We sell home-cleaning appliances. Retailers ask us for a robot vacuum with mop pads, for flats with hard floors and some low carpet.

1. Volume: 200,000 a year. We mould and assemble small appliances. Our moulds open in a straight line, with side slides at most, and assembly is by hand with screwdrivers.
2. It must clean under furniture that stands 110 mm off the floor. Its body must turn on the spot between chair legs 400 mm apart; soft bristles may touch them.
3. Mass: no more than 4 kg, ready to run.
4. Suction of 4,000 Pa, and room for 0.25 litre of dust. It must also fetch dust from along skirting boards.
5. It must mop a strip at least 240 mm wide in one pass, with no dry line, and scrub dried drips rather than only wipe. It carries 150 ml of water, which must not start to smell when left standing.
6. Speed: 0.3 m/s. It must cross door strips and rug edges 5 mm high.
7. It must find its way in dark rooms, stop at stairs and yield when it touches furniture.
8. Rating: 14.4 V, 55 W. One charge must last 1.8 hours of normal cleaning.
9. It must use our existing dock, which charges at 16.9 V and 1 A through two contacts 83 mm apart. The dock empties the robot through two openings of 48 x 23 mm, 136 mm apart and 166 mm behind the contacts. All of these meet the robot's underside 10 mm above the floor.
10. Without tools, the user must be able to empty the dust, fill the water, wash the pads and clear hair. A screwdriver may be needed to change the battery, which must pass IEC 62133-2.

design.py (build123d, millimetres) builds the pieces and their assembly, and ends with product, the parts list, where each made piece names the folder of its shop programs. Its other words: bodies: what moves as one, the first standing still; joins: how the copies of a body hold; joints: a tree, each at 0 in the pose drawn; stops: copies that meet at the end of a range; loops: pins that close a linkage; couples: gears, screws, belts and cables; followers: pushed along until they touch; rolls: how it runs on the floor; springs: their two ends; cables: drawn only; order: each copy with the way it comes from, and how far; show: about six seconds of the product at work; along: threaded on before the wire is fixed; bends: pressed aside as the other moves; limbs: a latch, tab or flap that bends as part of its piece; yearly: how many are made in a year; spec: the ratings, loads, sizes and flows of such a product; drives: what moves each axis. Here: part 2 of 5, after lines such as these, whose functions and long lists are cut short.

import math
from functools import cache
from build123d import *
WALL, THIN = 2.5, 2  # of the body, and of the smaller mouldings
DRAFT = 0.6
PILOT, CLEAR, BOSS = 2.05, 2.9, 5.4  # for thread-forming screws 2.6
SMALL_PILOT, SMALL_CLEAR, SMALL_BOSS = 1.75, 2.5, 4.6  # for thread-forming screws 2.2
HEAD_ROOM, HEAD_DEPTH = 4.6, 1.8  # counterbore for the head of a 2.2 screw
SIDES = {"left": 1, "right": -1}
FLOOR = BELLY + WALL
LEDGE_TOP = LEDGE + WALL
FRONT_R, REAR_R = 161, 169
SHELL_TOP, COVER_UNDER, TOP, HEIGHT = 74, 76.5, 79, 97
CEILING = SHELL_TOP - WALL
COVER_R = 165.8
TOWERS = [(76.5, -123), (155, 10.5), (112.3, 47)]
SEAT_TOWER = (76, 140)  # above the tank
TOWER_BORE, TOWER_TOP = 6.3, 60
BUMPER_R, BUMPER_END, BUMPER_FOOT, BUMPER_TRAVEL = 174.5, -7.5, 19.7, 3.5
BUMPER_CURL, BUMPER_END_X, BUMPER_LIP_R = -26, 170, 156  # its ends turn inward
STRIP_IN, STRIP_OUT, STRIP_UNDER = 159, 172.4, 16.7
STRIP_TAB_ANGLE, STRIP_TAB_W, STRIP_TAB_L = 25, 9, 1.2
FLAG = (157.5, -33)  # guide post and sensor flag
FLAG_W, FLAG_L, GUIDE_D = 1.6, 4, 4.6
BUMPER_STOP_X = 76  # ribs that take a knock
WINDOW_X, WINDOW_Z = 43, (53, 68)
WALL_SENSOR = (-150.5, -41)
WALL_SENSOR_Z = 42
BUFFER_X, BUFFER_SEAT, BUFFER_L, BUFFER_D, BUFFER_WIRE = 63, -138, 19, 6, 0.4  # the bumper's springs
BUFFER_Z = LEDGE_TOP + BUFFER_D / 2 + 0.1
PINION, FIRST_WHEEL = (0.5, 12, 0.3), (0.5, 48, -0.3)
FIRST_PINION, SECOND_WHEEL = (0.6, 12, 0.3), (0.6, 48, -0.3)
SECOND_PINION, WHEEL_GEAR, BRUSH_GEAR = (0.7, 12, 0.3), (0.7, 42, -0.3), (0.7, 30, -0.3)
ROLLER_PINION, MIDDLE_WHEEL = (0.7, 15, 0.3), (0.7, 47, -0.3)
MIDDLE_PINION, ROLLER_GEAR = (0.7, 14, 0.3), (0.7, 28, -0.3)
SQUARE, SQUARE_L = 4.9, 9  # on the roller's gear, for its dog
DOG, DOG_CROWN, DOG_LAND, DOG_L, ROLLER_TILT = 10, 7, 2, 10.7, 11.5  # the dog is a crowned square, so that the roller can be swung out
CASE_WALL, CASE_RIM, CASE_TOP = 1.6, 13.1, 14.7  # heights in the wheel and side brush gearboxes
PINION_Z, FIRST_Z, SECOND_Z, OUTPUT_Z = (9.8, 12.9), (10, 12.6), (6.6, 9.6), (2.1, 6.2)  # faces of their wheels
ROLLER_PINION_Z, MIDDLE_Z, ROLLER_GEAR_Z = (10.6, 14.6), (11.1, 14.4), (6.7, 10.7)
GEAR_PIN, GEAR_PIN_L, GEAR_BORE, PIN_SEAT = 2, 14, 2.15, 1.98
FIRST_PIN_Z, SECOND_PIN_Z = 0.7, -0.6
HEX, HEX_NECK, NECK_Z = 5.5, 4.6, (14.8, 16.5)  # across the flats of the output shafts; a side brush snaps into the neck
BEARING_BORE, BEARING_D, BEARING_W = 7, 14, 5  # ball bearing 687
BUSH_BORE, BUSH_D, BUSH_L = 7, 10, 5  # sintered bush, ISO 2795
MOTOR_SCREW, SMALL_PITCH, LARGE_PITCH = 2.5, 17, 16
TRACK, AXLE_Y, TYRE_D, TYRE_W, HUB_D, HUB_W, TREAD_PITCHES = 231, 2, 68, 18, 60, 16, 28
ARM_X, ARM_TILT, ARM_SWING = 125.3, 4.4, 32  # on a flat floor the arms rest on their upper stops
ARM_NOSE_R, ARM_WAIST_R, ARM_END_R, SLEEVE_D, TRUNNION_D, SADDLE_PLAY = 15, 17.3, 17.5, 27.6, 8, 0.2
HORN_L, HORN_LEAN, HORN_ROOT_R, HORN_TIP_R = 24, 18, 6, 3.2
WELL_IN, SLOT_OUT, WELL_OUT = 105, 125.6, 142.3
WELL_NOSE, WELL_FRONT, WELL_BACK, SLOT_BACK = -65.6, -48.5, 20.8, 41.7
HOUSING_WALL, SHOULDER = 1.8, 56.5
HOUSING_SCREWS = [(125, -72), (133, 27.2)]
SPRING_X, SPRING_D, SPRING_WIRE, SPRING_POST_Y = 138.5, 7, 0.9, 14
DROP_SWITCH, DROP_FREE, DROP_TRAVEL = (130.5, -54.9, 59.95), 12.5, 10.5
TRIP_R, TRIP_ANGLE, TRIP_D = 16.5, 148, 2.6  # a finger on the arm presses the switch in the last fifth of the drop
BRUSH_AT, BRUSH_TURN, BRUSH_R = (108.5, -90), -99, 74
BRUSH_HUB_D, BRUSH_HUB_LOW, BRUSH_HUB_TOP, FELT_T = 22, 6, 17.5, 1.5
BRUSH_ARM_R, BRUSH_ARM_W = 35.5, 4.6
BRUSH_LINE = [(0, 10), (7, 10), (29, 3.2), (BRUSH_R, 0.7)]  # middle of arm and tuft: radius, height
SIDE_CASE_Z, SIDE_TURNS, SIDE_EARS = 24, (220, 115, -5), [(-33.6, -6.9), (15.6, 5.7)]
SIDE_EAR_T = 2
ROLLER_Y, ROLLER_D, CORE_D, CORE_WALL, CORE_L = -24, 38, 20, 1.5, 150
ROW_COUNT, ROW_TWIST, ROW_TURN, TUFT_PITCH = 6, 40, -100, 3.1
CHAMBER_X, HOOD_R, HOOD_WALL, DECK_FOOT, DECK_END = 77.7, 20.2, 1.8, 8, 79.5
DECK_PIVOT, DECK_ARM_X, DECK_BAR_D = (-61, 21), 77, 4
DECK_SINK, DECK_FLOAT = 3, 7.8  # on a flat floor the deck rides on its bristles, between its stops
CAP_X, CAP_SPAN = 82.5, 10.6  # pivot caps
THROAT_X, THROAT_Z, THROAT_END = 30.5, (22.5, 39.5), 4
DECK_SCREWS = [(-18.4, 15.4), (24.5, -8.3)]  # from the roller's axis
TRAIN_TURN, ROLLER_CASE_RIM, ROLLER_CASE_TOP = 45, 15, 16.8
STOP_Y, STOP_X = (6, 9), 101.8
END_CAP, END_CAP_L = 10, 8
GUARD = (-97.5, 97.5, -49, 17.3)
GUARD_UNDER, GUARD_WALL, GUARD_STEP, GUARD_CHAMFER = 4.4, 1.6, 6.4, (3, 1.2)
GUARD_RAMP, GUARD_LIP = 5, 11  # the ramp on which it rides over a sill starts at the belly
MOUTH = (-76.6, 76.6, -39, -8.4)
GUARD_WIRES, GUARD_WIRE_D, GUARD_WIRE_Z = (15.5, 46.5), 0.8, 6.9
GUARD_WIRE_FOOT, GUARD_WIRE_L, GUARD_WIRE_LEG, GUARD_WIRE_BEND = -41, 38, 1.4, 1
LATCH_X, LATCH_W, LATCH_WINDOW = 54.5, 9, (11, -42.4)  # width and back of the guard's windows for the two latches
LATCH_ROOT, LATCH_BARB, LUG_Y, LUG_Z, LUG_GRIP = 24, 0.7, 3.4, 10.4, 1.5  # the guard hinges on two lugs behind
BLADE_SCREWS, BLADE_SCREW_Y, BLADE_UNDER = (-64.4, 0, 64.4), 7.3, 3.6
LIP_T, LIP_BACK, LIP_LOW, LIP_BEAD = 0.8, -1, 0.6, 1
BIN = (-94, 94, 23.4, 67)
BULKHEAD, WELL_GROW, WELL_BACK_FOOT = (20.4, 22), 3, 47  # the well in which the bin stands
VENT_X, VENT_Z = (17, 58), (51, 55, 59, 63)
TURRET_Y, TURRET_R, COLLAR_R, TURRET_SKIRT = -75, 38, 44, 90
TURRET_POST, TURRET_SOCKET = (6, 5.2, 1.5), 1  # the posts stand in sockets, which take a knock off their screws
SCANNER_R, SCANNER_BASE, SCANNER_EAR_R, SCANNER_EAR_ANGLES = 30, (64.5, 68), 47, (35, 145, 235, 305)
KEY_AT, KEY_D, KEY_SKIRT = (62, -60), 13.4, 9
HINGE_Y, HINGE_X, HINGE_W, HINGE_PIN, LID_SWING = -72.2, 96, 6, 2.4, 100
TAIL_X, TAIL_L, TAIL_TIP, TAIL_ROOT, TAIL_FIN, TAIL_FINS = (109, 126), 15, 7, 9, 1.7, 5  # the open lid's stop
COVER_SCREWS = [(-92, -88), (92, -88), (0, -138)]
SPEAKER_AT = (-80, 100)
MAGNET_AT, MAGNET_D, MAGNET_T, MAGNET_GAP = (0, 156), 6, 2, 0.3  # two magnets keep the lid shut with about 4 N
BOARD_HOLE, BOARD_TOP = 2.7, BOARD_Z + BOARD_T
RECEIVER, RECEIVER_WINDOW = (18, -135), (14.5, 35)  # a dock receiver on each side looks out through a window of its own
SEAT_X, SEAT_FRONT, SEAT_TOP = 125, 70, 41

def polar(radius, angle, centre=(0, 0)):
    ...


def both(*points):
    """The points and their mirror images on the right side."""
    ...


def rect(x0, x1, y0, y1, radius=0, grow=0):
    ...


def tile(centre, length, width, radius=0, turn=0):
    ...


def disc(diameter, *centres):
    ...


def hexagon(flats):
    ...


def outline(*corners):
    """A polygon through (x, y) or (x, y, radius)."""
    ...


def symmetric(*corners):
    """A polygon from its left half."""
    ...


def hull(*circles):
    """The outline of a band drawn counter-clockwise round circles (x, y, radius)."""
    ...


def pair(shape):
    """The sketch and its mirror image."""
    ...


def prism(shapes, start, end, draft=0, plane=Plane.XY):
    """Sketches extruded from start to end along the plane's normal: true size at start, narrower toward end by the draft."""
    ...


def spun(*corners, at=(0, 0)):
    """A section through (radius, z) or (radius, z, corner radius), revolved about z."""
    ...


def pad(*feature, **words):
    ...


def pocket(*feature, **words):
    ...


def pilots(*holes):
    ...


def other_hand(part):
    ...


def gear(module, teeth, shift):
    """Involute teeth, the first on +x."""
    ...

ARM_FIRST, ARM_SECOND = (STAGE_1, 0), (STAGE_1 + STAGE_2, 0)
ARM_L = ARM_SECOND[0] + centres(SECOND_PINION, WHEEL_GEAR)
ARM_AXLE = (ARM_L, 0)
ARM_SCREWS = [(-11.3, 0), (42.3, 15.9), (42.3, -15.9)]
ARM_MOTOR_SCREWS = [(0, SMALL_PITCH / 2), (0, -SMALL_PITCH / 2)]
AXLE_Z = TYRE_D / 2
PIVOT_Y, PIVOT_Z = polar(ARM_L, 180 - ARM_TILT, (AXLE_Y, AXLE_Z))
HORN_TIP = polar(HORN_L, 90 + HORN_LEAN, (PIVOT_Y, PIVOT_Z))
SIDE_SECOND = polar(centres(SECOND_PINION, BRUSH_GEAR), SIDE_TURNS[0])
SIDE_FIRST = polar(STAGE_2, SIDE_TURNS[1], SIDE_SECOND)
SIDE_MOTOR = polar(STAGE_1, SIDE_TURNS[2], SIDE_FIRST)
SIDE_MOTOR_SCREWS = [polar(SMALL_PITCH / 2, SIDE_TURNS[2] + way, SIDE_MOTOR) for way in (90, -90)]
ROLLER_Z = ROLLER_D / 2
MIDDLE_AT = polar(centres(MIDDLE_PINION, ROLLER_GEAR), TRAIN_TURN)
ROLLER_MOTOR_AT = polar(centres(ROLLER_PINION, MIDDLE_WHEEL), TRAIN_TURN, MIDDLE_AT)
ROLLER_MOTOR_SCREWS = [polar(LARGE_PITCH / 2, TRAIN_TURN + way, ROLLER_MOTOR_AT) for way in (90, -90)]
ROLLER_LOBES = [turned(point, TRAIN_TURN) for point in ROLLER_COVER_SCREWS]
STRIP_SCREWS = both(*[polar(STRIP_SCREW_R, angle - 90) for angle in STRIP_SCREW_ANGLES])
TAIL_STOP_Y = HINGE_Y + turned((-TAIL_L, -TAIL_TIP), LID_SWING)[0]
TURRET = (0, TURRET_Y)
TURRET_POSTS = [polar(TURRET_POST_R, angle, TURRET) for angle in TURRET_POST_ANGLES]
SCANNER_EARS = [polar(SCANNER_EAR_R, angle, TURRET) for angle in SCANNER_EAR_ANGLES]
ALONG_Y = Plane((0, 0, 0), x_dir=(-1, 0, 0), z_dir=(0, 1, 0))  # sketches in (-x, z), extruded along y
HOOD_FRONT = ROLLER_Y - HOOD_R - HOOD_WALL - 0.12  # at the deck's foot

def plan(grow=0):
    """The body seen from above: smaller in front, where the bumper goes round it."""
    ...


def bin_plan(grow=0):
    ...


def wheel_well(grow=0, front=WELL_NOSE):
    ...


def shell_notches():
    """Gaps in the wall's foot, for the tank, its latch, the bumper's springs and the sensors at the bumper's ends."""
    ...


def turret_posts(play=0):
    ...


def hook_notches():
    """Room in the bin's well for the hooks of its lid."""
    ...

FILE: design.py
@cache
def make_top_shell():
    towers = both(*TOWERS, SEAT_TOWER)
    with BuildPart() as shell:
        pad(plan(), LEDGE_TOP, SHELL_TOP, 0.5)
        add(spun((COVER_R + 0.5, SHELL_TOP - 1), (REAR_R - 0.65, SHELL_TOP - 1), (REAR_R - 0.75, TOP - 0.3, 1.2), (COVER_R + 0.6, TOP - 0.3)) & prism(rect(-175, 175, 1.5, 175), SHELL_TOP, TOP, 1)[0])
        pad(disc(2 * COLLAR_R, TURRET), SHELL_TOP, TOP, 3)
        pad([tile((side * HINGE_X, HINGE_Y), HINGE_W, 5) for side in SIDES.values()], SHELL_TOP, COVER_UNDER)
        pocket(plan(-WALL), LEDGE_TOP, CEILING, 0.5)
        pocket(disc(2 * (COLLAR_R - WALL), TURRET), CEILING, TOP - WALL, 3)
        # inside
        pad(bin_plan(WELL_GROW + 0.3), CEILING, THROAT_Z[1], 0.5)
        pocket(rect(-100, 100, BIN[3] - 3, 75), THROAT_Z[1], WELL_BACK_FOOT, 0.5)
        pad([tile(polar(REAR_R - 7, angle), 10, 1.4, 0, angle) for angle in (30, 48, 57, 123, 132, 150)] + [tile(polar(FRONT_R - 6, -angle), 8, 1.4, 0, -angle) for angle in (41, 50, 84, 96, 130, 139)], CEILING, SEAT_TOP + WALL + 9, 0.5)
        gussets = [tile((x, TAIL_STOP_Y + 5), 1.5, 9) for x in (TAIL_X[0] + 1, sum(TAIL_X) / 2, TAIL_X[1] - 1)]
        pad(pair(rect(TAIL_X[0] - 1, TAIL_X[1] + 1, TAIL_STOP_Y - 0.06, TAIL_STOP_Y + WALL) + gussets), CEILING, COVER_UNDER - TAIL_L, 0.5)  # stops the lid's tails
        pad(disc(BOSS + 0.6, *towers), TOWER_TOP, CEILING, -DRAFT)
        pad(disc(SMALL_BOSS, *SCANNER_EARS), SCANNER_BASE[1], CEILING, -DRAFT)
        pad(disc(31.4, SPEAKER_AT) - disc(28.2, SPEAKER_AT), CEILING - 3, CEILING)
        pad(disc(29, SPEAKER_AT) - disc(24, SPEAKER_AT), CEILING - 1, CEILING)
        pad(disc(MAGNET_D + 3, MAGNET_AT), CEILING, CEILING - 1.2)
        pocket(disc(MAGNET_D + 0.1, MAGNET_AT), SHELL_TOP, SHELL_TOP - MAGNET_T)
        pocket(turret_posts(0.1), TOP, TOP - TURRET_SOCKET)
        pocket(bin_plan(1.6), SHELL_TOP, THROAT_Z[1], 0.5)
        add(hook_notches(), mode=Mode.SUBTRACT)
        pocket(pair(rect(TAIL_X[0] - 0.5, TAIL_X[1] + 0.5, HINGE_Y - TAIL_L - 1.1, TAIL_STOP_Y - 0.06)), CEILING, SHELL_TOP)
        pocket(disc(2 * SCANNER_R + 3, TURRET), CEILING, TOP)
        pocket(disc(KEY_D + 0.5, *both(KEY_AT)), CEILING, SHELL_TOP)
        pocket(disc(SMALL_CLEAR, *TURRET_POSTS), CEILING, TOP)
        pocket(disc(SMALL_BOSS + 0.6, *COVER_SCREWS), CEILING, SHELL_TOP)
        pocket(disc(3, SPEAKER_AT, *[polar(r, 360 * k / n, SPEAKER_AT) for r, n in ((5, 6), (9.8, 12)) for k in range(n)]), CEILING, SHELL_TOP)
        add([hinge_seat()[0] & stand for stand in prism(pair(tile((HINGE_X, HINGE_Y), HINGE_W + 1, 6)), SHELL_TOP, TOP)], mode=Mode.SUBTRACT)
        pilots(towers, TOWER_TOP, CEILING)
        pilots(SCANNER_EARS, SCANNER_BASE[1], CEILING + 1.6, SMALL_PILOT)
        add(shell_notches() + shell_windows(1) + shell_windows(-1), mode=Mode.SUBTRACT)
    return shell.part


def shell_windows(way, reach=175):
    """The exhaust slots behind, or the dock receivers' windows in front: the wall between these shades each from the other's side."""
    if way > 0:
        return prism([slot for z in VENT_Z for slot in pair(rect(*VENT_X, z - 1.1, z + 1.1, 1))], 150, reach, plane=ALONG_Y)
    return prism(pair(rect(*RECEIVER_WINDOW, WINDOW_Z[0] + 3, WINDOW_Z[1], 2)), -152, -reach, plane=ALONG_Y)


def cover_blank():
    return spun((0, COVER_UNDER), (COVER_R, COVER_UNDER), (COVER_R - 0.1, TOP, 1.2), (0, TOP))


def lid_tails():
    """Fins that run on under the front cover. The open lid bears on that cover's edge, and they on the shell below it."""
    depth, pitch = COVER_UNDER - SHELL_TOP - 0.15, (TAIL_X[1] - TAIL_X[0] - TAIL_FIN) / (TAIL_FINS - 1)
    fin = Pos(HINGE_Y, COVER_UNDER) * outline((-TAIL_L - 1, 0), (-TAIL_L - 1, -TAIL_TIP), (-TAIL_L, -TAIL_TIP), (-2.5, -TAIL_ROOT), (2.4, -TAIL_ROOT), (TAIL_ROOT - 0.2, -depth), (40, -depth), (60, 0))
    section = prism(fin, -TAIL_X[1] - 1, TAIL_X[1] + 1, plane=Plane.YZ)[0]
    plans = [side for k in range(TAIL_FINS) for side in pair(rect(TAIL_X[0] + k * pitch, TAIL_X[0] + k * pitch + TAIL_FIN, HINGE_Y - TAIL_L - 0.04, 0))]
    return [section & blank for blank in prism(plans, COVER_UNDER, COVER_UNDER - TAIL_ROOT - 1, 0.5)]


def make_lid():
    notches = [rect(side * (HINGE_X - HINGE_W / 2 - 0.3), side * (HINGE_X + HINGE_W / 2 + 0.3), HINGE_Y - 4, HINGE_Y + 4.4) for side in SIDES.values()]
    thick = TOP - COVER_UNDER
    with BuildPart() as lid:
        add(cover_blank())
        pocket(rect(-170, HINGE_Y, COVER_UNDER - 1, TOP + 1) - disc(2 * thick - 0.1, (HINGE_Y, COVER_UNDER)), -170, 170, plane=Plane.YZ)
        for side in SIDES.values():  # knuckles and feet
            pad(disc(4.4, (HINGE_Y, COVER_UNDER)), side * (HINGE_X - 9), side * (HINGE_X + 9), plane=Plane.YZ)
        pocket(notches, SHELL_TOP, TOP)
        for side in SIDES.values():
            pad(disc(HINGE_PIN, (HINGE_Y, COVER_UNDER)), side * (HINGE_X - 5), side * (HINGE_X + 5), plane=Plane.YZ)
        add(lid_tails())
        pad((disc(300) - disc(297)) & rect(-160, 160, -40, 160), COVER_UNDER, SHELL_TOP)
        pad(pair(rect(59.3, 60.7, -30, 15)) + pair(rect(59.3, 60.7, 75, 125)), COVER_UNDER, SHELL_TOP + 0.3)
        pad(disc(MAGNET_D + 2.6, MAGNET_AT), COVER_UNDER, SHELL_TOP + MAGNET_GAP)
        pocket(disc(MAGNET_D + 0.1, MAGNET_AT), SHELL_TOP, SHELL_TOP + MAGNET_GAP + MAGNET_T)
        pocket(disc(2 * COLLAR_R + 1.6, TURRET), SHELL_TOP, TOP)
        pocket(disc(KEY_D + 1.4, *both(KEY_AT)), SHELL_TOP, TOP)
        pocket(disc(30, (0, COVER_R + 11)), SHELL_TOP, TOP)  # for a finger
    return lid.part


def hinge_seat():
    return prism(disc(HINGE_PIN + 0.2, (HINGE_Y, COVER_UNDER)), -HINGE_X - HINGE_W, HINGE_X + HINGE_W, plane=Plane.YZ)


def make_front_cover():
    seam = TURRET_Y - 0.2
    with BuildPart() as cover:
        add(cover_blank())
        tongues = [rect(side * (HINGE_X - HINGE_W / 2), side * (HINGE_X + HINGE_W / 2), seam - 1, HINGE_Y + 2.5) for side in SIDES.values()]
        add(prism(rect(-170, 170, -170, seam) + tongues, SHELL_TOP, TOP), mode=Mode.INTERSECT)
        # underside
        add(hinge_seat(), mode=Mode.SUBTRACT)
        pad((disc(300) - disc(297)) & rect(2 - TAIL_X[0], TAIL_X[0] - 2, -160, seam), COVER_UNDER, SHELL_TOP)
        pocket(pair(rect(TAIL_X[0] - 0.5, TAIL_X[1] + 0.5, HINGE_Y - TAIL_L - 1, seam + 1)), COVER_UNDER, COVER_UNDER + 0.4)
        pad([tile(at, 10, 1.4) for at in COVER_SCREWS], COVER_UNDER, SHELL_TOP)
        pad(disc(SMALL_BOSS + 0.2, *COVER_SCREWS), CEILING + 0.1, COVER_UNDER, -DRAFT)
        pocket(disc(2 * COLLAR_R + 0.6, TURRET), SHELL_TOP, TOP)
        pilots(COVER_SCREWS, CEILING + 0.1, COVER_UNDER + 0.8, SMALL_PILOT)
    return cover.part


def make_turret_cap():
    with BuildPart() as cap:
        add(spun((0, HEIGHT), (TURRET_R - 0.3, HEIGHT, 1.5), (TURRET_R, TURRET_SKIRT), (TURRET_R - THIN, TURRET_SKIRT), (TURRET_R - THIN - 0.2, HEIGHT - 2.4, 0.5), (0, HEIGHT - 2.4), at=TURRET))
        pad(turret_posts(), TOP - TURRET_SOCKET, HEIGHT - 2, -0.5)
        pocket(disc(2 * TURRET_R - 3.8, TURRET) - disc(2 * TURRET_R - 18.2, TURRET), HEIGHT - 0.5, HEIGHT)
        pilots(TURRET_POSTS, TOP - TURRET_SOCKET, TURRET_SKIRT + 2, SMALL_PILOT)
    return cap.part


def make_turret_ring():
    with BuildPart() as ring:
        pad(disc(2 * TURRET_R - 4) - disc(2 * TURRET_R - 18), 0, 0.5)
    return ring.part


def make_key():
    socket, top = 4.6, TOP - BOARD_TOP
    with BuildPart() as key:  # from the board's top
        add(spun((0, top), (KEY_D / 2 - 0.15, top, 0.8), (KEY_D / 2, top - KEY_SKIRT), (KEY_D / 2 - 1.4, top - KEY_SKIRT), (KEY_D / 2 - 1.55, top - 1.6), (0, top - 1.6)))
        pad(disc(KEY_D + 2) - disc(KEY_D - 1), top - KEY_SKIRT, CEILING - 0.3 - BOARD_TOP)  # keeps it under the shell
        pad(disc(5.2), socket, top - 1, -DRAFT)
        pocket(tile((0, 0), 2.38, 2.38), socket, 7.3)
        pocket(disc(2), 7.3, top - 1.6, DRAFT)
    return key.part


# ================================================================ bumper
def bumper_plan(grow=0):
    flare = (math.sqrt(BUMPER_R**2 - BUMPER_CURL**2) - BUMPER_END_X) / (BUMPER_END - BUMPER_CURL)
    return symmetric((BUMPER_END_X + grow + flare * (BUMPER_END + 180), -180), (BUMPER_END_X + grow, BUMPER_END))


def bumper_windows(reach=180):
    return [prism(rect(-WINDOW_X, WINDOW_X, *WINDOW_Z, 3), -160, -reach, plane=ALONG_Y)[0],
            prism(tile((WALL_SENSOR[1] - 1, WALL_SENSOR_Z), 14, 14, 3), -162, -reach, plane=Plane.YZ)[0]]


def make_bumper():
    lip_under, lip_top, seat_y = SHELL_TOP + 0.1, COVER_UNDER - 0.4, BUFFER_SEAT - BUFFER_L - 0.05
    with BuildPart() as hollow:
        add(spun((0, BUMPER_FOOT), (BUMPER_R - WALL, BUMPER_FOOT), (BUMPER_R - WALL - 0.55, lip_under), (0, lip_under)))
        add(prism(bumper_plan(-WALL) + rect(-BUMPER_END_X + WALL, BUMPER_END_X - WALL, -20, 0), BUMPER_FOOT, TOP, 0.5), mode=Mode.INTERSECT)
        # two stop ribs, bosses for the strip's screws, and two cheeks on which each spring bears
        pocket(pair(tile((BUMPER_STOP_X, -150), 1.6, 30) - disc(2 * FRONT_R + 0.06, (0, -BUMPER_TRAVEL))), BUMPER_FOOT, TOP, -0.5)
        pocket([tile((x * 1.018, y * 1.018), 4.5, 1.2, 0, math.degrees(math.atan2(y, x))) for x, y in STRIP_SCREWS[:4]], BUMPER_FOOT, TOP, -0.5)
        pocket(disc(SMALL_BOSS - 0.2, *STRIP_SCREWS), BUMPER_FOOT, TOP, -0.5)
        pocket(pair(rect(BUFFER_X - 2.6, BUFFER_X - 1.4, -170, seat_y)) + pair(rect(BUFFER_X + 1.4, BUFFER_X + 2.6, -170, seat_y)), BUMPER_FOOT, TOP, -0.5)
    with BuildPart() as bumper:
        add(spun((BUMPER_LIP_R, BUMPER_FOOT), (BUMPER_R, BUMPER_FOOT), (BUMPER_R - 0.6, TOP - 0.3, 2.5), (BUMPER_R - 4.4, TOP - 0.3), (BUMPER_R - 4.6, lip_top), (BUMPER_LIP_R, lip_top)))
        add(prism(bumper_plan(), BUMPER_FOOT, TOP, 0.5), mode=Mode.INTERSECT)
        add(hollow.part, mode=Mode.SUBTRACT)
        pocket(disc(2 * COVER_R + 6) & rect(-170, 170, HINGE_Y - 7, HINGE_Y + 3), SHELL_TOP, lip_top)  # room for the lid's edge
        pocket(disc(2 * BUMPER_LIP_R + 6) & rect(-170, 170, HINGE_Y - TAIL_L - 7, HINGE_Y), SHELL_TOP, lip_top)  # and for its tails
        pilots(STRIP_SCREWS, BUMPER_FOOT, BUMPER_FOOT + 14, SMALL_PILOT)
        add(bumper_windows(), mode=Mode.SUBTRACT)
    return bumper.part


def make_bumper_window():
    low, high = WINDOW_Z[0] - 3, WINDOW_Z[1] + 3
    inside = [BUMPER_R - WALL - 0.55 * (z - BUMPER_FOOT) / (SHELL_TOP - BUMPER_FOOT) for z in (low, high)]
    with BuildPart() as window:
        add(spun((inside[0] - 1.8, low), (inside[0], low), (inside[1], high), (inside[0] - 1.6, high)))
        add(prism(rect(-WINDOW_X - 4, WINDOW_X + 4, -180, -150), low, high, DRAFT), mode=Mode.INTERSECT)
    return window.part


def make_bumper_strip():
    with BuildPart() as strip:
        add(spun((STRIP_IN - 4, STRIP_UNDER), (STRIP_OUT - 1.9, STRIP_UNDER), (STRIP_OUT, BUMPER_FOOT - 1), (STRIP_OUT, BUMPER_FOOT), (STRIP_IN - 4, BUMPER_FOOT)))
        ears = pair(outline((FLAG[0] - GUIDE_D / 2, FLAG[1] - 7), (FLAG[0] - GUIDE_D / 2, FLAG[1] + 4), (165, FLAG[1] + 10), (165, FLAG[1] - 7)))
        tabs = pair(tile(polar(STRIP_IN, STRIP_TAB_ANGLE - 90), 2 * STRIP_TAB_L, STRIP_TAB_W, 0, STRIP_TAB_ANGLE - 90))
        inner = disc(2 * STRIP_IN) - ears - tabs
        add(prism(symmetric((175, -175), (175, -18), (168.5, BUMPER_END + 0.5), (150, BUMPER_END - 2)) - inner, STRIP_UNDER, BUMPER_FOOT), mode=Mode.INTERSECT)
        pad(disc(GUIDE_D, *both(FLAG)), BUMPER_FOOT, LEDGE_TOP - 0.2)
        cheeks = [(BUFFER_X + way * (BUFFER_D / 2 + 1.1), BUFFER_SEAT - BUFFER_L + 1.5) for way in (-1, 1)]
        pad([tile(at, 1.6, 2.4) for at in both(*cheeks)], BUMPER_FOOT, BUFFER_Z + 1.5, DRAFT)  # keep each spring's end in place
        pad(pair(tile(FLAG, FLAG_W, FLAG_L)), LEDGE_TOP - 0.2, LEDGE_TOP + 6, DRAFT)
        pocket(disc(HEAD_ROOM, *STRIP_SCREWS), STRIP_UNDER, STRIP_UNDER + HEAD_DEPTH)
        pocket(disc(SMALL_CLEAR, *STRIP_SCREWS), STRIP_UNDER, BUMPER_FOOT)
    return strip.part


def wire(path, diameter):
    with BuildPart() as bent:
        with BuildSketch(Plane(path @ 0, z_dir=path % 0)):
            Circle(diameter / 2)
        sweep(path=path)
    return bent.part


def make_spring(outer, thickness, length):
    with BuildPart() as spring:
        pad(disc(outer) - disc(outer - 2 * thickness), 0, length)
    return spring.part

def make_pinion():
    with BuildPart() as pinion:
        pad(gear(*PINION), *PINION_Z)
        pocket(disc(1.96), *PINION_Z)
    return pinion.part


def make_first_gear():
    with BuildPart() as first:
        pad(gear(*FIRST_PINION), 6.3, FIRST_Z[0])
        pad(gear(*FIRST_WHEEL), *FIRST_Z)
        pad(disc(5), FIRST_Z[1], CASE_RIM - 0.15)
        pocket(disc(GEAR_BORE), 6.3, CASE_RIM)
    return first.part


def make_second_gear():
    with BuildPart() as second:
        pad(gear(*SECOND_PINION), CASE_WALL + 0.15, SECOND_Z[0])
        pad(gear(*SECOND_WHEEL), *SECOND_Z)
        pad(disc(5), SECOND_Z[1], FIRST_Z[0] - 0.05)
        pocket(disc(24) - disc(9), SECOND_Z[1] - 1, SECOND_Z[1])
        pocket(disc(GEAR_BORE), CASE_WALL, FIRST_Z[0])
    return second.part


def make_wheel_gear():
    web = OUTPUT_Z[0] + THIN
    with BuildPart() as wheel:
        pad(gear(*WHEEL_GEAR), *OUTPUT_Z)
        pocket(disc(22.5) - disc(8), web, OUTPUT_Z[1])
        pad(disc(4), OUTPUT_Z[1], CASE_RIM - 0.5, DRAFT)
        pad(disc(BEARING_BORE + 2), OUTPUT_Z[0], -0.4)
        pad(disc(BEARING_BORE + 0.02), -0.4, -0.4 - BEARING_W)
        pad(hexagon(HEX), -0.4 - BEARING_W, -13.4, 0.5)
        pilots([(0, 0)], -13.4, web)
    return wheel.part

def make_brush_gear():
    hub_top, web, neck = BRUSH_HUB_TOP - SIDE_CASE_Z, OUTPUT_Z[0] + THIN, [z - SIDE_CASE_Z for z in NECK_Z]
    with BuildPart() as wheel:
        pad(gear(*BRUSH_GEAR), *OUTPUT_Z)
        pad(disc(BUSH_D - 0.5), OUTPUT_Z[0], CASE_WALL)
        pad(disc(BUSH_BORE - 0.1), CASE_WALL, CASE_WALL - BUSH_L)
        pad(disc(BUSH_BORE - 0.1), CASE_WALL - BUSH_L, hub_top, 0.5)
        pad(hexagon(HEX), hub_top, neck[1], 0.5)
        pad(hexagon(HEX_NECK), *neck)
        pad(hexagon(HEX - 0.06), neck[0], hub_top - 6.5, 0.5)
        pad(hexagon(HEX - 0.13), hub_top - 6.5, hub_top - 8, 20)
        pocket(disc(14.5), OUTPUT_Z[1], web)
        pocket(disc(3), web, hub_top + 0.5, 1)
    return wheel.part


def gear_seats(first, second):
    """In a gearbox's floor: a post under the first gear, a boss outside under the second, and the holes for their pins."""
    pad(disc(5, first), 6.15, CASE_WALL, -1)
    pad(disc(5, second), 0, SECOND_PIN_Z - 1.2)
    pocket(disc(PIN_SEAT, first), FIRST_PIN_Z, 7)
    pocket(disc(PIN_SEAT, second), SECOND_PIN_Z, CASE_WALL)


def pin_seats(first, second):
    """The same pins in the gearbox's cover."""
    pad(disc(5, second), CASE_RIM, 10.1)
    pocket(disc(GEAR_PIN + 0.04, first), CASE_RIM, CASE_TOP)
    pocket(disc(GEAR_PIN + 0.04, second), 10.1, SECOND_PIN_Z + GEAR_PIN_L + 0.1)


def bearing_seat(centre, mouth, floor, back, diameter=BEARING_D):
    """A short plain land grips the bearing; lead-in and shoulder have draft."""
    way = math.copysign(1, floor - mouth)
    radius, land = diameter / 2 - 0.02, floor - way * 2.8
    add(spun((0, mouth), (radius + 0.2, mouth), (radius, land), (radius, floor), (radius - 1.2, floor), (radius - 1.3, back), (0, back), at=centre), mode=Mode.SUBTRACT)


def motor_seat(centre, screws, boss, start, end):
    pocket(disc(boss + 0.1, centre), start, end)
    pocket(disc(MOTOR_SCREW + 0.3, *screws), start, end)


# ================================================================ wheel arms: x from pivot to axle, z outward
def arm_outline(grow=0):
    waist = (*ARM_SECOND, ARM_WAIST_R + grow)
    band = hull((0, 0, ARM_NOSE_R + grow), waist, (ARM_L, 0, ARM_END_R + grow), waist)
    return band if grow else band + disc(5.8, *ARM_SCREWS[1:])


def make_arm_case():
    collar = WELL_IN + 0.3 - ARM_X
    with BuildPart() as case:
        pad(arm_outline(), CASE_RIM, 0, DRAFT)
        pad(disc(2 * ARM_NOSE_R - 0.5), 0, collar, 0.7)
        pad(disc(SLEEVE_D), collar, collar - 3, 1)
        pad(disc(BEARING_D + 3.6, ARM_AXLE), 0, -0.4 - BEARING_W, DRAFT)
        # inside
        pocket(arm_outline(-CASE_WALL), CASE_RIM, CASE_WALL, DRAFT)
        pocket(disc(24.6), 0, collar - 3, -DRAFT)
        pad(disc(SMALL_BOSS, *ARM_SCREWS), CASE_RIM, CASE_WALL, -DRAFT)
        bearing_seat(ARM_AXLE, -0.4 - BEARING_W, -0.4, CASE_WALL)
        gear_seats(ARM_FIRST, ARM_SECOND)
        motor_seat((0, 0), ARM_MOTOR_SCREWS, 6.4, 0, CASE_WALL)
        pilots(ARM_SCREWS, CASE_RIM, CASE_WALL + 1, SMALL_PILOT)
    return case.part


@cache
def make_left_arm_cover():
    tip, collar = polar(HORN_L, 90 + ARM_TILT + HORN_LEAN), WELL_OUT - 0.2 - ARM_X
    horn, trip = hull((0, 0, HORN_ROOT_R), (*tip, HORN_TIP_R)), polar(TRIP_R, TRIP_ANGLE + ARM_TILT)
    with BuildPart() as cover:  # horn, finger, trunnion and inside
        pad(arm_outline() + horn + hull((0, 0, 10), (*trip, TRIP_D / 2 + 0.15)), CASE_RIM, CASE_TOP)
        pad(disc(TRIP_D, trip), DROP_SWITCH[0] - 1.6 - ARM_X, CASE_RIM, -0.5)
        pad(horn - disc(2 * ARM_NOSE_R + 0.8), CASE_RIM, CASE_RIM - 1.4)
        pad(disc(TRUNNION_D + 3), CASE_TOP, collar)
        pad(disc(TRUNNION_D), collar, collar + 3)
        pad(disc(7, ARM_AXLE), CASE_RIM, CASE_RIM - 3)
        pad(disc(5, ARM_FIRST), CASE_TOP, CASE_TOP + 1)  # keeps the pin in
        pocket(disc(TRUNNION_D - 3.2), collar + 3, CASE_TOP, 1)
        pocket(disc(4.15, ARM_AXLE), CASE_RIM - 3, CASE_RIM)
        pocket(disc(2, tip), CASE_RIM - 2, CASE_TOP)
        pocket(disc(SMALL_CLEAR, *ARM_SCREWS), CASE_RIM, CASE_TOP)
        pin_seats(ARM_FIRST, ARM_SECOND)
    return cover.part


def make_right_arm_cover():
    with BuildPart() as cover:
        add(make_left_arm_cover().mirror(Plane.XZ))
    return cover.part


@cache
def make_wheel_hub():
    """About the tyre's middle; it opens toward the arm, at +z."""
    half, rim, boss = HUB_W / 2, HUB_D / 2, ARM_X - TRACK / 2 - 0.4 - BEARING_W
    seat = ARM_X - TRACK / 2 - 13.6
    with BuildPart() as hub:
        add(spun((2.8, -half), (rim - 0.15, -half), (rim, 0), (rim - 0.15, half), (rim - 2, half), (rim - 2.3, THIN - half, 0.8), (4.9, THIN - half, 0.5), (4.6, boss), (0, boss), (0, seat - 2), (2.7, seat - 2)))
        pad([tile(polar(16.5, angle), 25, 1.2, 0, angle) for angle in range(0, 360, 60)], -1, THIN - half - 0.5, -DRAFT)
        pocket(hexagon(HEX + 0.06), boss, seat, 0.5)
        pocket(disc(CLEAR), -half, seat)
    return hub.part


def make_tyre():
    radius, half, step, groove = TYRE_D / 2, TYRE_W / 2, 360 / TREAD_PITCHES, 0.7
    reach = math.pi * TYRE_D / TREAD_PITCHES / 2
    # half a pitch of the meandering groove: in from the shoulder, across the crown, then along it
    stroke = outline((-groove - 1.8, -half - 1), (groove - 1.8, -half - 1), (groove, -3.7), (groove, 2.3), (reach + 0.3, 2.3), (reach + 0.3, 3.7), (-groove, 3.7), (-groove, -3.7))
    with BuildPart() as tyre:
        with BuildSketch(Plane.XZ):
            with BuildLine():
                ThreePointArc((radius - 0.5, -half), (radius, 0), (radius - 0.5, half))
                Polyline((radius - 0.5, half), (HUB_D / 2 - 1, half), (HUB_D / 2 - 1, HUB_W / 2), (HUB_D / 2 - 0.15, HUB_W / 2), (HUB_D / 2, 0), (HUB_D / 2 - 0.15, -HUB_W / 2), (HUB_D / 2 - 1, -HUB_W / 2), (HUB_D / 2 - 1, -half), (radius - 0.5, -half))
            make_face()
        revolve(axis=Axis.Z)
        for shift, shape in ((0, stroke), (0.5, stroke.mirror(Plane.XZ))):
            cutter = prism(shape, radius - 1.2, radius + 1, plane=Plane.YZ)[0]
            add([Rot(0, 0, (k + shift) * step) * cutter for k in range(TREAD_PITCHES)], mode=Mode.SUBTRACT)
    return tyre.part


def housing_saddles():
    return prism(disc(SLEEVE_D + SADDLE_PLAY, (PIVOT_Y, PIVOT_Z)), WELL_IN - 8, WELL_IN + 1, plane=Plane.YZ) + prism(disc(TRUNNION_D + SADDLE_PLAY, (PIVOT_Y, PIVOT_Z)), WELL_OUT - 1, WELL_OUT + 4, plane=Plane.YZ)


@cache
def make_left_wheel_housing():
    def hoods(grow):
        arm = prism(rect(WELL_IN - 0.2, WELL_OUT + 0.2, WELL_NOSE - 0.2, WELL_BACK + 0.2, 2.5, grow), PIVOT_Z, SHOULDER - HOUSING_WALL + grow, DRAFT)[0]
        barrel = prism(disc(TYRE_D + 2.2 + 2 * grow, (AXLE_Y, AXLE_Z + 0.4)), WELL_IN - 5, SLOT_OUT + 5, plane=Plane.YZ)[0]
        return [arm, prism(rect(WELL_IN - 0.2, SLOT_OUT + 0.2, PIVOT_Y, SLOT_BACK + 5, 0, grow), PIVOT_Z, CEILING, DRAFT)[0] & barrel]

    lean = math.radians(ARM_SWING - HORN_LEAN) - math.asin((HORN_ROOT_R - HORN_TIP_R) / HORN_L)
    stop = PIVOT_Y + HORN_ROOT_R / math.cos(lean) + (SHOULDER - PIVOT_Z) * math.tan(lean)  # where the horn meets the slot's end
    with BuildPart() as housing:
        ears = [hull((*HOUSING_SCREWS[0], 3.2), (HOUSING_SCREWS[0][0], WELL_NOSE, 4.5)), hull((*HOUSING_SCREWS[1], 3.2), (HOUSING_SCREWS[1][0], WELL_BACK, 4.5)), rect(STOP_X - 3, WELL_IN, STOP_Y[0] - 6, STOP_Y[1] + 4, 1)]
        pad(wheel_well(THIN) + ears - disc(TOWER_BORE + 4.4, TOWERS[2]), PIVOT_Z, PIVOT_Z + HOUSING_WALL)
        add(hoods(HOUSING_WALL))
        add(hoods(0), mode=Mode.SUBTRACT)
        pad(rect(ARM_X + 5, WELL_OUT + 0.5, AXLE_Y - 0.8, AXLE_Y + 0.8), AXLE_Z + ARM_END_R + 0.06, SHOULDER - 1, -1)  # upper stop of the arm
        pad(rect(SPRING_X - 1.3, SPRING_X + 1.3, SPRING_POST_Y + 0.1, SPRING_POST_Y + 7), HORN_TIP[1] + 4, SHOULDER, -DRAFT)
        pad(tile(DROP_SWITCH[:2], 8.8, 15.8, 1), SHOULDER, SHOULDER + 3, DRAFT)
        pocket(rect(SPRING_X - 2, SPRING_X + 2, SPRING_POST_Y + 3, SPRING_POST_Y + 4.6), HORN_TIP[1] - 0.5, HORN_TIP[1] + 5, -1)
        pocket(tile(DROP_SWITCH[:2], 5.95, 12.95), SHOULDER + 3, SHOULDER - 3, DRAFT)
        pocket(rect(SPRING_X - 2.3, SPRING_X + 2.3, PIVOT_Y - 11.6, stop), SHOULDER - 3, SHOULDER + 1)
        pocket(disc(CLEAR, *HOUSING_SCREWS), PIVOT_Z, PIVOT_Z + 2)
        add(housing_saddles(), mode=Mode.SUBTRACT)
    return housing.part


def make_right_wheel_housing():
    return other_hand(make_left_wheel_housing())


# ================================================================ side brushes
def side_outline(grow=0):
    return hull((0, 0, 13.2 + grow), (*SIDE_MOTOR_SCREWS[0], 5 + grow), (*SIDE_FIRST, 14.8 + grow), (*SIDE_SECOND, 17.2 + grow))


def side_ears():
    return [hull((x, y, 3.2), (0.75 * x, 0.75 * y, 4.4)) for x, y in SIDE_EARS]


@cache
def make_left_side_case():
    with BuildPart() as case:
        pad(side_outline(), CASE_RIM, 0, DRAFT)
        pad(side_ears(), CASE_RIM, CASE_RIM - SIDE_EAR_T)
        pad(disc(BUSH_D + 3.4), 0, BRUSH_HUB_TOP + FELT_T + 0.2 - SIDE_CASE_Z, DRAFT)
        pocket(side_outline(-CASE_WALL), CASE_RIM, CASE_WALL, DRAFT)
        bearing_seat((0, 0), CASE_WALL, CASE_WALL - BUSH_L, -6, BUSH_D)
        pocket(disc(CLEAR, *SIDE_EARS), 0, CASE_RIM)
        gear_seats(SIDE_FIRST, SIDE_SECOND)
    return case.part


@cache
def make_left_side_cover():
    with BuildPart() as cover:
        pad(side_outline() + side_ears(), CASE_RIM, CASE_TOP)
        pocket(disc(CLEAR, *SIDE_EARS), CASE_RIM, CASE_TOP)
        pin_seats(SIDE_FIRST, SIDE_SECOND)
        motor_seat(SIDE_MOTOR, SIDE_MOTOR_SCREWS, 6.4, CASE_RIM, CASE_TOP)
    return cover.part


def make_right_side_case():
    return other_hand(make_left_side_case())


def make_right_side_cover():
    return other_hand(make_left_side_cover())


def make_felt_washer():
    with BuildPart() as washer:
        pad(disc(BUSH_D + 8) - disc(BUSH_BORE), 0, FELT_T)
    return washer.part


def hub_slots():
    return prism([tile(polar(10, angle), 6.4, BRUSH_ARM_W + 0.3, 0, angle) for angle in (0, 120, 240)], BRUSH_HUB_LOW - 1, BRUSH_HUB_TOP, -0.5)


def hub_slits():
    """They free two opposite flats of the socket as fingers."""
    return prism([tile((0, 0), 9.4, 1, 0, angle) for angle in (60, 120)], BRUSH_HUB_LOW + 2.5, BRUSH_HUB_TOP, -0.5)


def make_brush_hub():
    radius = BRUSH_HUB_D / 2
    with BuildPart() as hub:
        add(spun((0, BRUSH_HUB_LOW), (radius - 0.2, BRUSH_HUB_LOW, 5.5), (radius, BRUSH_HUB_TOP - 1), (radius - 1.5, BRUSH_HUB_TOP - 1), (radius - 1.7, BRUSH_HUB_LOW + 2.5, 2), (4.45, BRUSH_HUB_LOW + 2.5), (4.35, BRUSH_HUB_TOP), (0, BRUSH_HUB_TOP)))
        add(hub_slots(), mode=Mode.SUBTRACT)
        # each finger has a bead, ramped both ways
        pocket(hexagon(HEX + 0.06), BRUSH_HUB_TOP, BRUSH_HUB_TOP - 8.5, 0.5)
        flat, crest = HEX / 2 + 0.1, HEX_NECK / 2 + 0.04
        bead = outline((flat, NECK_Z[0] - 0.05), (crest, NECK_Z[0] + 0.4), (crest, NECK_Z[0] + 0.7), (flat, NECK_Z[1]))
        pad(pair(bead), -1.5, 1.5, plane=Plane.YZ)
        add(hub_slits(), mode=Mode.SUBTRACT)
    return hub.part


def brush_band(start, end, half):
    """Arm or tuft seen from the side, between two radii."""
    line = BRUSH_LINE[:-1] + [(BRUSH_R + 1, BRUSH_LINE[-1][1])]
    return outline(*[(r, z - half) for r, z in line], *[(r, z + half) for r, z in reversed(line)]) & rect(start, end, -5, 20)


@cache
def make_tuft():
    root = BRUSH_ARM_R - 5
    with BuildPart() as tuft:
        strands = [outline((BRUSH_ARM_R + 3, 0.36 * k - 0.3), (BRUSH_R, 1.62 * k - 0.62), (BRUSH_R, 1.62 * k + 0.62), (BRUSH_ARM_R + 3, 0.36 * k + 0.3)) for k in range(-3, 4)]
        pad(rect(root, BRUSH_ARM_R + 3, -1.4, 1.4) + strands, 0, 6)
        add(prism(brush_band(root, BRUSH_R, 0.7), -7, 7, plane=Plane.XZ), mode=Mode.INTERSECT)
    return tuft.part


def make_brush_arms():
    with BuildPart() as arms:
        pad(disc(13.2) - disc(8.4), BRUSH_LINE[0][1] - 1.5, BRUSH_LINE[0][1] + 1.5)
        arm = prism(brush_band(5.5, BRUSH_ARM_R, 1.45), -BRUSH_ARM_W / 2, BRUSH_ARM_W / 2, plane=Plane.XZ)[0]
        with PolarLocations(0, 3):
            add(arm)
            add(make_tuft(), mode=Mode.SUBTRACT)
    return arms.part


# ================================================================ roller deck
def hood_section(grow, foot):
    """Across the roller, about its axis."""
    radius = HOOD_R + grow
    return hull((0, 0, radius), (0, -30, radius + 0.32)) & rect(-30, 30, foot - ROLLER_Z, 30)


def deck_arm_blanks(top):
    return prism(pair(rect(DECK_ARM_X - 1.5, DECK_ARM_X + 1.5, DECK_PIVOT[0] - 5, ROLLER_Y - HOOD_R - 0.5)), DECK_FOOT, top, 0.5)


def deck_arms():
    root = ROLLER_Y - HOOD_R
    arm = hull((*DECK_PIVOT, 3.6), (root + 2, DECK_PIVOT[1], 5)) + outline((root - 6, DECK_PIVOT[1] - 3), (root - 2.8, DECK_FOOT), (root, DECK_FOOT), (root, DECK_PIVOT[1]))
    return [blank & prism(arm, -CAP_X, CAP_X, plane=Plane.YZ)[0] for blank in deck_arm_blanks(DECK_PIVOT[1] + 6)]


def latch_slits():
    """They free two tongues of the deck's front wall."""
    return prism([tile((x + way * (LATCH_W + 1.3) / 2, HOOD_FRONT + 1.5), 1.3, 5) for x, _ in both((LATCH_X, 0)) for way in (-1, 1)], DECK_FOOT, LATCH_ROOT, 0.5)


@cache
def make_deck():
    across, wall = Plane((0, ROLLER_Y, ROLLER_Z), x_dir=(0, 1, 0), z_dir=(1, 0, 0)), HOOD_WALL
    back, cap = ROLLER_Y + HOOD_R, rect(-CHAMBER_X - END_CAP_L - 1.2, -CHAMBER_X + 3, ROLLER_Y - END_CAP / 2 - 0.25, ROLLER_Y + END_CAP / 2 + 0.25)
    with BuildPart() as deck:
        pad(hood_section(wall, DECK_FOOT), -DECK_END - 1, DECK_END, plane=across)
        add(prism(rect(-DECK_END - 0.2, 100, -60, 10), DECK_FOOT, 50, DRAFT), mode=Mode.INTERSECT)
        pad(rect(-THROAT_X - 1.8, THROAT_X + 1.8, ROLLER_Y, back + wall + 0.7), DECK_FOOT, THROAT_Z[1] + 1.5, DRAFT)
        pad(rect(-THROAT_X, THROAT_X, *THROAT_Z, 3), back, THROAT_END, DRAFT, plane=ALONG_Y)
        pad(rect(-CHAMBER_X - END_CAP_L - 3, -CHAMBER_X, ROLLER_Y - END_CAP / 2 - 2, ROLLER_Y + END_CAP / 2 + 2), DECK_FOOT, ROLLER_Z + END_CAP / 2 + wall, DRAFT)
        pad(pair(rect(LATCH_X - LATCH_W / 2, LATCH_X + LATCH_W / 2, back + 1, LUG_Y + LUG_GRIP)), DECK_FOOT, LUG_Z)  # ledges for the guard's lugs
        bosses = [hull((y, z, 2.6), (y, -20, 2.9)) for y, z in DECK_SCREWS] + [rect(HOOD_R, DECK_SCREWS[1][0], -20, DECK_SCREWS[1][1])]
        pad([boss & rect(-40, 40, DECK_FOOT - ROLLER_Z, 30) for boss in bosses], DECK_END - 8, DECK_END, plane=across)
        add(deck_arms())
        for side in SIDES.values():
            pad(disc(DECK_BAR_D, DECK_PIVOT), side * (DECK_ARM_X - 4.2), side * (CAP_X + 2.2), plane=Plane.YZ)
        chamber = prism(hood_section(0, 0), -DECK_END, DECK_END + 1, plane=across)[0]
        add(chamber & prism(rect(-CHAMBER_X - 0.3, 100, -60, 10), 0, 50, DRAFT)[0], mode=Mode.SUBTRACT)
        pocket(rect(-THROAT_X, THROAT_X, ROLLER_Y + 1, back + 0.7), DECK_FOOT, THROAT_Z[1] - 0.3, DRAFT)
        pocket(cap, DECK_FOOT, ROLLER_Z + END_CAP / 2, DRAFT)
        add(throat(), mode=Mode.SUBTRACT)
        pocket(disc(SMALL_PILOT, *DECK_SCREWS), DECK_END, DECK_END - 6.5, DRAFT, plane=across)
        # Each tongue ends in a barb, whose face lies flush in the guard's window: a fingertip presses it back with about 9 N.
        add(latch_slits(), mode=Mode.SUBTRACT)
        tip, heel = HOOD_FRONT - 0.2 - LATCH_BARB, HOOD_FRONT + wall
        barb = outline((tip, DECK_FOOT), (tip, DECK_FOOT - 0.5), (heel, DECK_FOOT - 0.5 - (heel - tip)), (heel, DECK_FOOT))
        for side in SIDES.values():
            pad(barb, side * (LATCH_X - LATCH_W / 2), side * (LATCH_X + LATCH_W / 2), plane=Plane.YZ)
    return deck.part


def throat():
    return prism(rect(-THROAT_X, THROAT_X, *THROAT_Z, 3, -1.6), THROAT_END + 0.1, ROLLER_Y + HOOD_R - 2, DRAFT, plane=ALONG_Y)


def roller_outline(grow=0):
    return hull((0, 0, 12.5 + grow), (*MIDDLE_AT, 19.2 + grow), (*ROLLER_MOTOR_AT, 13.2 + grow), (*MIDDLE_AT, 19.2 + grow))


def make_roller_case():
    """About the roller's axis, z outward from the deck's end."""
    with BuildPart() as case:
        pad(roller_outline() + hood_section(HOOD_WALL, DECK_FOOT) + disc(7, *DECK_SCREWS) + disc(6, *ROLLER_LOBES), 0, THIN)
        pad(roller_outline(-0.2), THIN, ROLLER_CASE_RIM, 0.7)
        pocket(roller_outline(-1.8), ROLLER_CASE_RIM, THIN, 0.7)
        pad(disc(SMALL_BOSS, *ROLLER_LOBES), ROLLER_CASE_RIM, THIN, -DRAFT)
        pad(disc(BEARING_D + 3.4), THIN, BEARING_W + 1.2, DRAFT)
        pad(disc(5, MIDDLE_AT), 6.25, THIN, -DRAFT)
        bearing_seat((0, 0), 0, BEARING_W, BEARING_W + 2)
        pocket(disc(PIN_SEAT, MIDDLE_AT), ROLLER_CASE_TOP - GEAR_PIN_L, 7)
        pocket(disc(SMALL_CLEAR, *DECK_SCREWS), 0, THIN)
        motor_seat(ROLLER_MOTOR_AT, ROLLER_MOTOR_SCREWS, 10, 0, THIN)
        pilots(ROLLER_LOBES, ROLLER_CASE_RIM, THIN + 1, SMALL_PILOT)
    return case.part


def make_roller_cover():
    swing, sink = math.radians(DECK_FLOAT), math.radians(DECK_SINK)
    stop_top = DECK_PIVOT[1] + (PIVOT_Z - DECK_PIVOT[1] - (STOP_Y[1] - DECK_PIVOT[0]) * math.sin(swing)) / math.cos(swing)
    stop_foot = DECK_PIVOT[1] + (FLOOR - DECK_PIVOT[1] + (STOP_Y[1] - DECK_PIVOT[0]) * math.sin(sink)) / math.cos(sink)
    stop = rect(STOP_Y[0] - ROLLER_Y, STOP_Y[1] - ROLLER_Y, stop_foot - ROLLER_Z, stop_top - ROLLER_Z)
    with BuildPart() as cover:
        web = outline((STOP_Y[1] - ROLLER_Y, stop_foot - ROLLER_Z), (STOP_Y[1] - ROLLER_Y, 20), (15, 15), (STOP_Y[0] - ROLLER_Y - 3, stop_foot - ROLLER_Z))
        pad(roller_outline(-0.2) + disc(5.6, *ROLLER_LOBES) + web, ROLLER_CASE_RIM, ROLLER_CASE_TOP)
        pad(stop, ROLLER_CASE_TOP, STOP_X - DECK_END, 0.5)  # sinks to the chassis' floor, and rises to the wheel housing
        pad(disc(5, MIDDLE_AT), ROLLER_CASE_TOP, ROLLER_CASE_TOP + 1)  # keeps the pin in
        pocket(disc(GEAR_PIN + 0.04, MIDDLE_AT), ROLLER_CASE_RIM, ROLLER_CASE_TOP)
        pocket(disc(SMALL_CLEAR, *ROLLER_LOBES), ROLLER_CASE_RIM, ROLLER_CASE_TOP)
    return cover.part


def make_roller_pinion():
    with BuildPart() as pinion:
        pad(gear(*ROLLER_PINION), *ROLLER_PINION_Z)
        pocket(disc(2.26), *ROLLER_PINION_Z)
    return pinion.part


def make_middle_gear():
    with BuildPart() as middle:
        pad(gear(*MIDDLE_PINION), 6.4, MIDDLE_Z[0])
        pad(gear(*MIDDLE_WHEEL), *MIDDLE_Z)
        pad(disc(5), MIDDLE_Z[1], ROLLER_CASE_RIM - 0.15)
        pocket(disc(26) - disc(10), MIDDLE_Z[0] + THIN, MIDDLE_Z[1])
        pocket(disc(GEAR_BORE), 6.4, ROLLER_CASE_RIM)
    return middle.part


def make_roller_gear():
    with BuildPart() as wheel:
        pad(gear(*ROLLER_GEAR), *ROLLER_GEAR_Z)
        pad(disc(BEARING_BORE + 2), ROLLER_GEAR_Z[0], BEARING_W)
        pad(disc(BEARING_BORE + 0.02), BEARING_W, 0)
        pad(tile((0, 0), SQUARE, SQUARE), 0, -SQUARE_L, 0.5)
        pocket(disc(13), ROLLER_GEAR_Z[1], ROLLER_GEAR_Z[0] + THIN)
        pocket(disc(2.8), ROLLER_GEAR_Z[0] + THIN, -4, 1)
    return wheel.part


def make_roller_dog():
    """From the deck's end; it is pressed on the gear's square."""
    near, far = DOG_LAND / 2 - DOG_CROWN, -DOG_LAND / 2 - DOG_CROWN
    with BuildPart() as dog:
        crown = tile((0, 0), DOG, DOG)
        pad(crown, near, far)
        pad(crown, near, -0.3, ROLLER_TILT + 1)
        pad(crown, far, -DOG_L, ROLLER_TILT + 1)
        pocket(tile((0, 0), SQUARE - 0.08, SQUARE - 0.08), 0, -SQUARE_L, 0.5)
    return dog.part


def make_pivot_cap():
    ends = [(0, -CAP_SPAN / 2), (0, CAP_SPAN / 2)]
    with BuildPart() as cap:
        pad(hull(*[(*end, 2.6) for end in ends]), 0, THIN)
        pocket(disc(SMALL_CLEAR, *ends), 0, THIN)
    return cap.part


def make_roller_core():
    with BuildPart() as core:
        pad(disc(CORE_D) - disc(CORE_D - 2 * CORE_WALL), -CORE_L / 2, CORE_L / 2)
    return core.part


def roller_end(*hub):
    """From the core's end; the flange keeps hair from the bearings."""
    bore = CORE_D / 2 - CORE_WALL
    return spun((0, 2), (12.5, 2), (12.5, 0), (bore - 0.03, 0), (bore - 0.12, -8), (bore - 0.5, -9), *hub, (0, -9))


def make_drive_plug():
    dog_end = DECK_END - DOG_L - CORE_L / 2
    with BuildPart() as plug:
        add(roller_end())
        pocket(tile((0, 0), DOG + 0.5, DOG + 0.5), 2, dog_end - 1, 0.5)
        pad(disc(3), dog_end - 1, dog_end)  # bears on the dog's end
        pocket(tile((0, 0), DOG + 1.5, DOG + 1.5), 2, 1.4, 40)
    return plug.part


def make_idle_plug():
    with BuildPart() as plug:
        add(roller_end((7, -9), (6.8, 0), (4.7, 0), (4.55, -9)))
        pocket(disc(2.96), 2, -6.5)
    return plug.part


def make_end_cap():
    with BuildPart() as cap:
        pad(tile((0, 0), END_CAP, END_CAP, 1), 0, END_CAP_L, 0.5)
        pocket(disc(5.97), 0, 4)
        pocket(disc(4), 4, END_CAP_L - 1.2)
    return cap.part


@cache
def make_bristle_row():
    """One V of tufts on its backing, along z; the apex lies on +x."""
    core, half, count = CORE_D / 2, CORE_L / 2, int(CORE_L / 2 / TUFT_PITCH)
    backing = ((disc(CORE_D + 1.6) - disc(CORE_D)) & outline((0, 0), polar(2 * core, -13), polar(2 * core, 13))).face()
    fan = outline((core + 0.4, -1.3), polar(ROLLER_D / 2, -7.5), polar(ROLLER_D / 2, 7.5), (core + 0.4, 1.3))
    with BuildPart() as limb:
        add(Solid.extrude_linear_with_rotation(backing, (0, 0, 0), (0, 0, half), ROW_TWIST))
        tufts = []
        for k in range(count):  # the tufts part where a guard wire runs
            ends = [z + way * (0.7 if min(abs(z - x) for x in GUARD_WIRES) < 0.1 else 0.15) for z, way in ((k * TUFT_PITCH, 1), ((k + 1) * TUFT_PITCH, -1))]
            tufts += prism(Rot(0, 0, ROW_TWIST * (k + 0.5) * TUFT_PITCH / half) * fan, *ends)
        add(tufts)
    with BuildPart() as row:
        add([limb.part, limb.part.mirror(Plane.XY)])
    return row.part


def lug_shadows():
    """The room under each lug of the guard."""
    return prism(pair(rect(LATCH_X - LATCH_W / 2 - 0.5, LATCH_X + LATCH_W / 2 + 0.5, LUG_Y - 0.2, LUG_Y + LUG_GRIP + 0.3)), GUARD_UNDER - 1, LUG_Z + 0.1, 0.5)


def guard_ramp():
    """What the ramp and the two windows for the latches take from the guard's front."""
    front, (width, back) = GUARD[2], LATCH_WINDOW
    ramp = prism(outline((front, GUARD_UNDER), (front + GUARD_RAMP, GUARD_UNDER), (front, GUARD_UNDER + GUARD_RAMP)), GUARD[0], GUARD[1], plane=Plane.YZ)
    return ramp + prism(pair(rect(LATCH_X - width / 2, LATCH_X + width / 2, front + 1.4, back, 1.2)), GUARD_UNDER, DECK_FOOT + 0.05, 0.5)


def guard_hollow():
    inside = rect(GUARD[0] + 1.1, GUARD[1] - 1.1, ROLLER_Y - HOOD_R - 0.2, GUARD[3] - 2.2, 0.6)
    return prism(inside - rect(MOUTH[0] - 1.6, MOUTH[1] + 1.6, MOUTH[3], GUARD[3]), DECK_FOOT, GUARD_UNDER + GUARD_WALL)


def rear_chamfer(under, half):
    run, rise = GUARD_CHAMFER
    return prism(outline((GUARD[3] - run, under), (GUARD[3], under), (GUARD[3], under + rise)), -half, half, plane=Plane.YZ)


def make_guard():
    floor, blade, wires = GUARD_UNDER + GUARD_WALL, rect(MOUTH[0], MOUTH[1], MOUTH[3], GUARD[3] + 3), [side * x for x in GUARD_WIRES for side in SIDES.values()]
    screws, lug_back = [(x, BLADE_SCREW_Y) for x in BLADE_SCREWS], LUG_Y + LUG_GRIP + 2.5
    with BuildPart() as guard:
        pad(rect(*GUARD, 1), DECK_FOOT, floor, DRAFT)
        pad(rect(*GUARD, 1, -0.02), floor, GUARD_UNDER, 20)
        add(guard_hollow(), mode=Mode.SUBTRACT)
        # a lip before the deck carries the ramp up to the belly and the catches for the latches; two lugs stand behind
        lip = rect(GUARD[0] + 1, GUARD[1] - 1, GUARD[2], GUARD[2] + 1.6) + pair(rect(LATCH_X - 7, LATCH_X + 7, GUARD[2], HOOD_FRONT - 0.2))
        pad(lip - pair(tile((DECK_ARM_X, GUARD[2]), 4, 10)), DECK_FOOT, GUARD_LIP)
        pad(pair(rect(LATCH_X - LATCH_W / 2, LATCH_X + LATCH_W / 2, LUG_Y, lug_back)), DECK_FOOT, LUG_Z + 2, DRAFT)
        pad(disc(SMALL_BOSS, *screws), DECK_FOOT + 5.5, DECK_FOOT, -DRAFT)
        pad(tile((-CHAMBER_X - END_CAP_L / 2 - 1, ROLLER_Y), 1.6, END_CAP - 2), ROLLER_Z - END_CAP / 2, floor, -DRAFT)  # holds the end cap up
        pocket(blade, GUARD_UNDER - 1, GUARD_STEP)
        pocket(rect(*MOUTH[:3], MOUTH[3] + 1.2), GUARD_UNDER, DECK_FOOT)
        add(lug_shadows() + guard_ramp() + rear_chamfer(GUARD_UNDER, GUARD[1]), mode=Mode.SUBTRACT)
        pocket([slot for x0, x1 in ((0, 19.5), (21, 45), (62, MOUTH[1])) for slot in pair(rect(x0, x1, -44.4, -42.8))], GUARD_UNDER, floor)
        pocket(disc(GUARD_WIRE_D + 0.05, *[(x, GUARD_WIRE_FOOT) for x in wires]), GUARD_UNDER, floor)
        pocket([rect(x - 0.5, x + 0.5, MOUTH[3], GUARD_WIRE_FOOT + GUARD_WIRE_BEND + GUARD_WIRE_L + 0.3) for x in wires], GUARD_STEP, DECK_FOOT)
        pilots(screws, GUARD_STEP, DECK_FOOT + 4.5, SMALL_PILOT)
    return guard.part


def make_guard_wire():
    with BuildLine() as path:
        FilletPolyline((0, 0, -GUARD_WIRE_LEG - GUARD_WIRE_BEND), (0, 0, 0), (0, GUARD_WIRE_BEND + GUARD_WIRE_L, 0), radius=GUARD_WIRE_BEND)
    return wire(path.wire(), GUARD_WIRE_D)


def make_lip_strip():
    screws = [(x, BLADE_SCREW_Y) for x in BLADE_SCREWS]
    with BuildPart() as strip:
        pad(rect(MOUTH[0] + 0.2, MOUTH[1] - 0.2, MOUTH[3] + LIP_T + 0.2, GUARD[3], 0.6), GUARD_STEP, BLADE_UNDER)
        add(rear_chamfer(BLADE_UNDER, MOUTH[1]), mode=Mode.SUBTRACT)
        pocket(rect(*MOUTH[:2], MOUTH[3], LIP_BACK + 0.1), GUARD_STEP - LIP_T + 0.1, GUARD_STEP)  # pinches the lip
        pocket(rect(*MOUTH[:2], LIP_BACK - LIP_BEAD - 0.1, LIP_BACK + 0.1), GUARD_STEP - 2 * LIP_T, GUARD_STEP)
        pocket(disc(HEAD_ROOM - 0.2, *screws), BLADE_UNDER, BLADE_UNDER + HEAD_DEPTH)
        pocket(disc(SMALL_CLEAR, *screws), BLADE_UNDER, GUARD_STEP)
    return strip.part


LIP_SECTION = [(MOUTH[3], LIP_LOW), (MOUTH[3] + LIP_T + 0.2, LIP_LOW), (MOUTH[3] + LIP_T + 0.2, GUARD_STEP - LIP_T), (LIP_BACK - LIP_BEAD, GUARD_STEP - LIP_T),
               (LIP_BACK - LIP_BEAD, GUARD_STEP - 2 * LIP_T), (LIP_BACK, GUARD_STEP - 2 * LIP_T), (LIP_BACK, GUARD_STEP), (MOUTH[3], GUARD_STEP)]
LIP_X = MOUTH[1] - 0.3
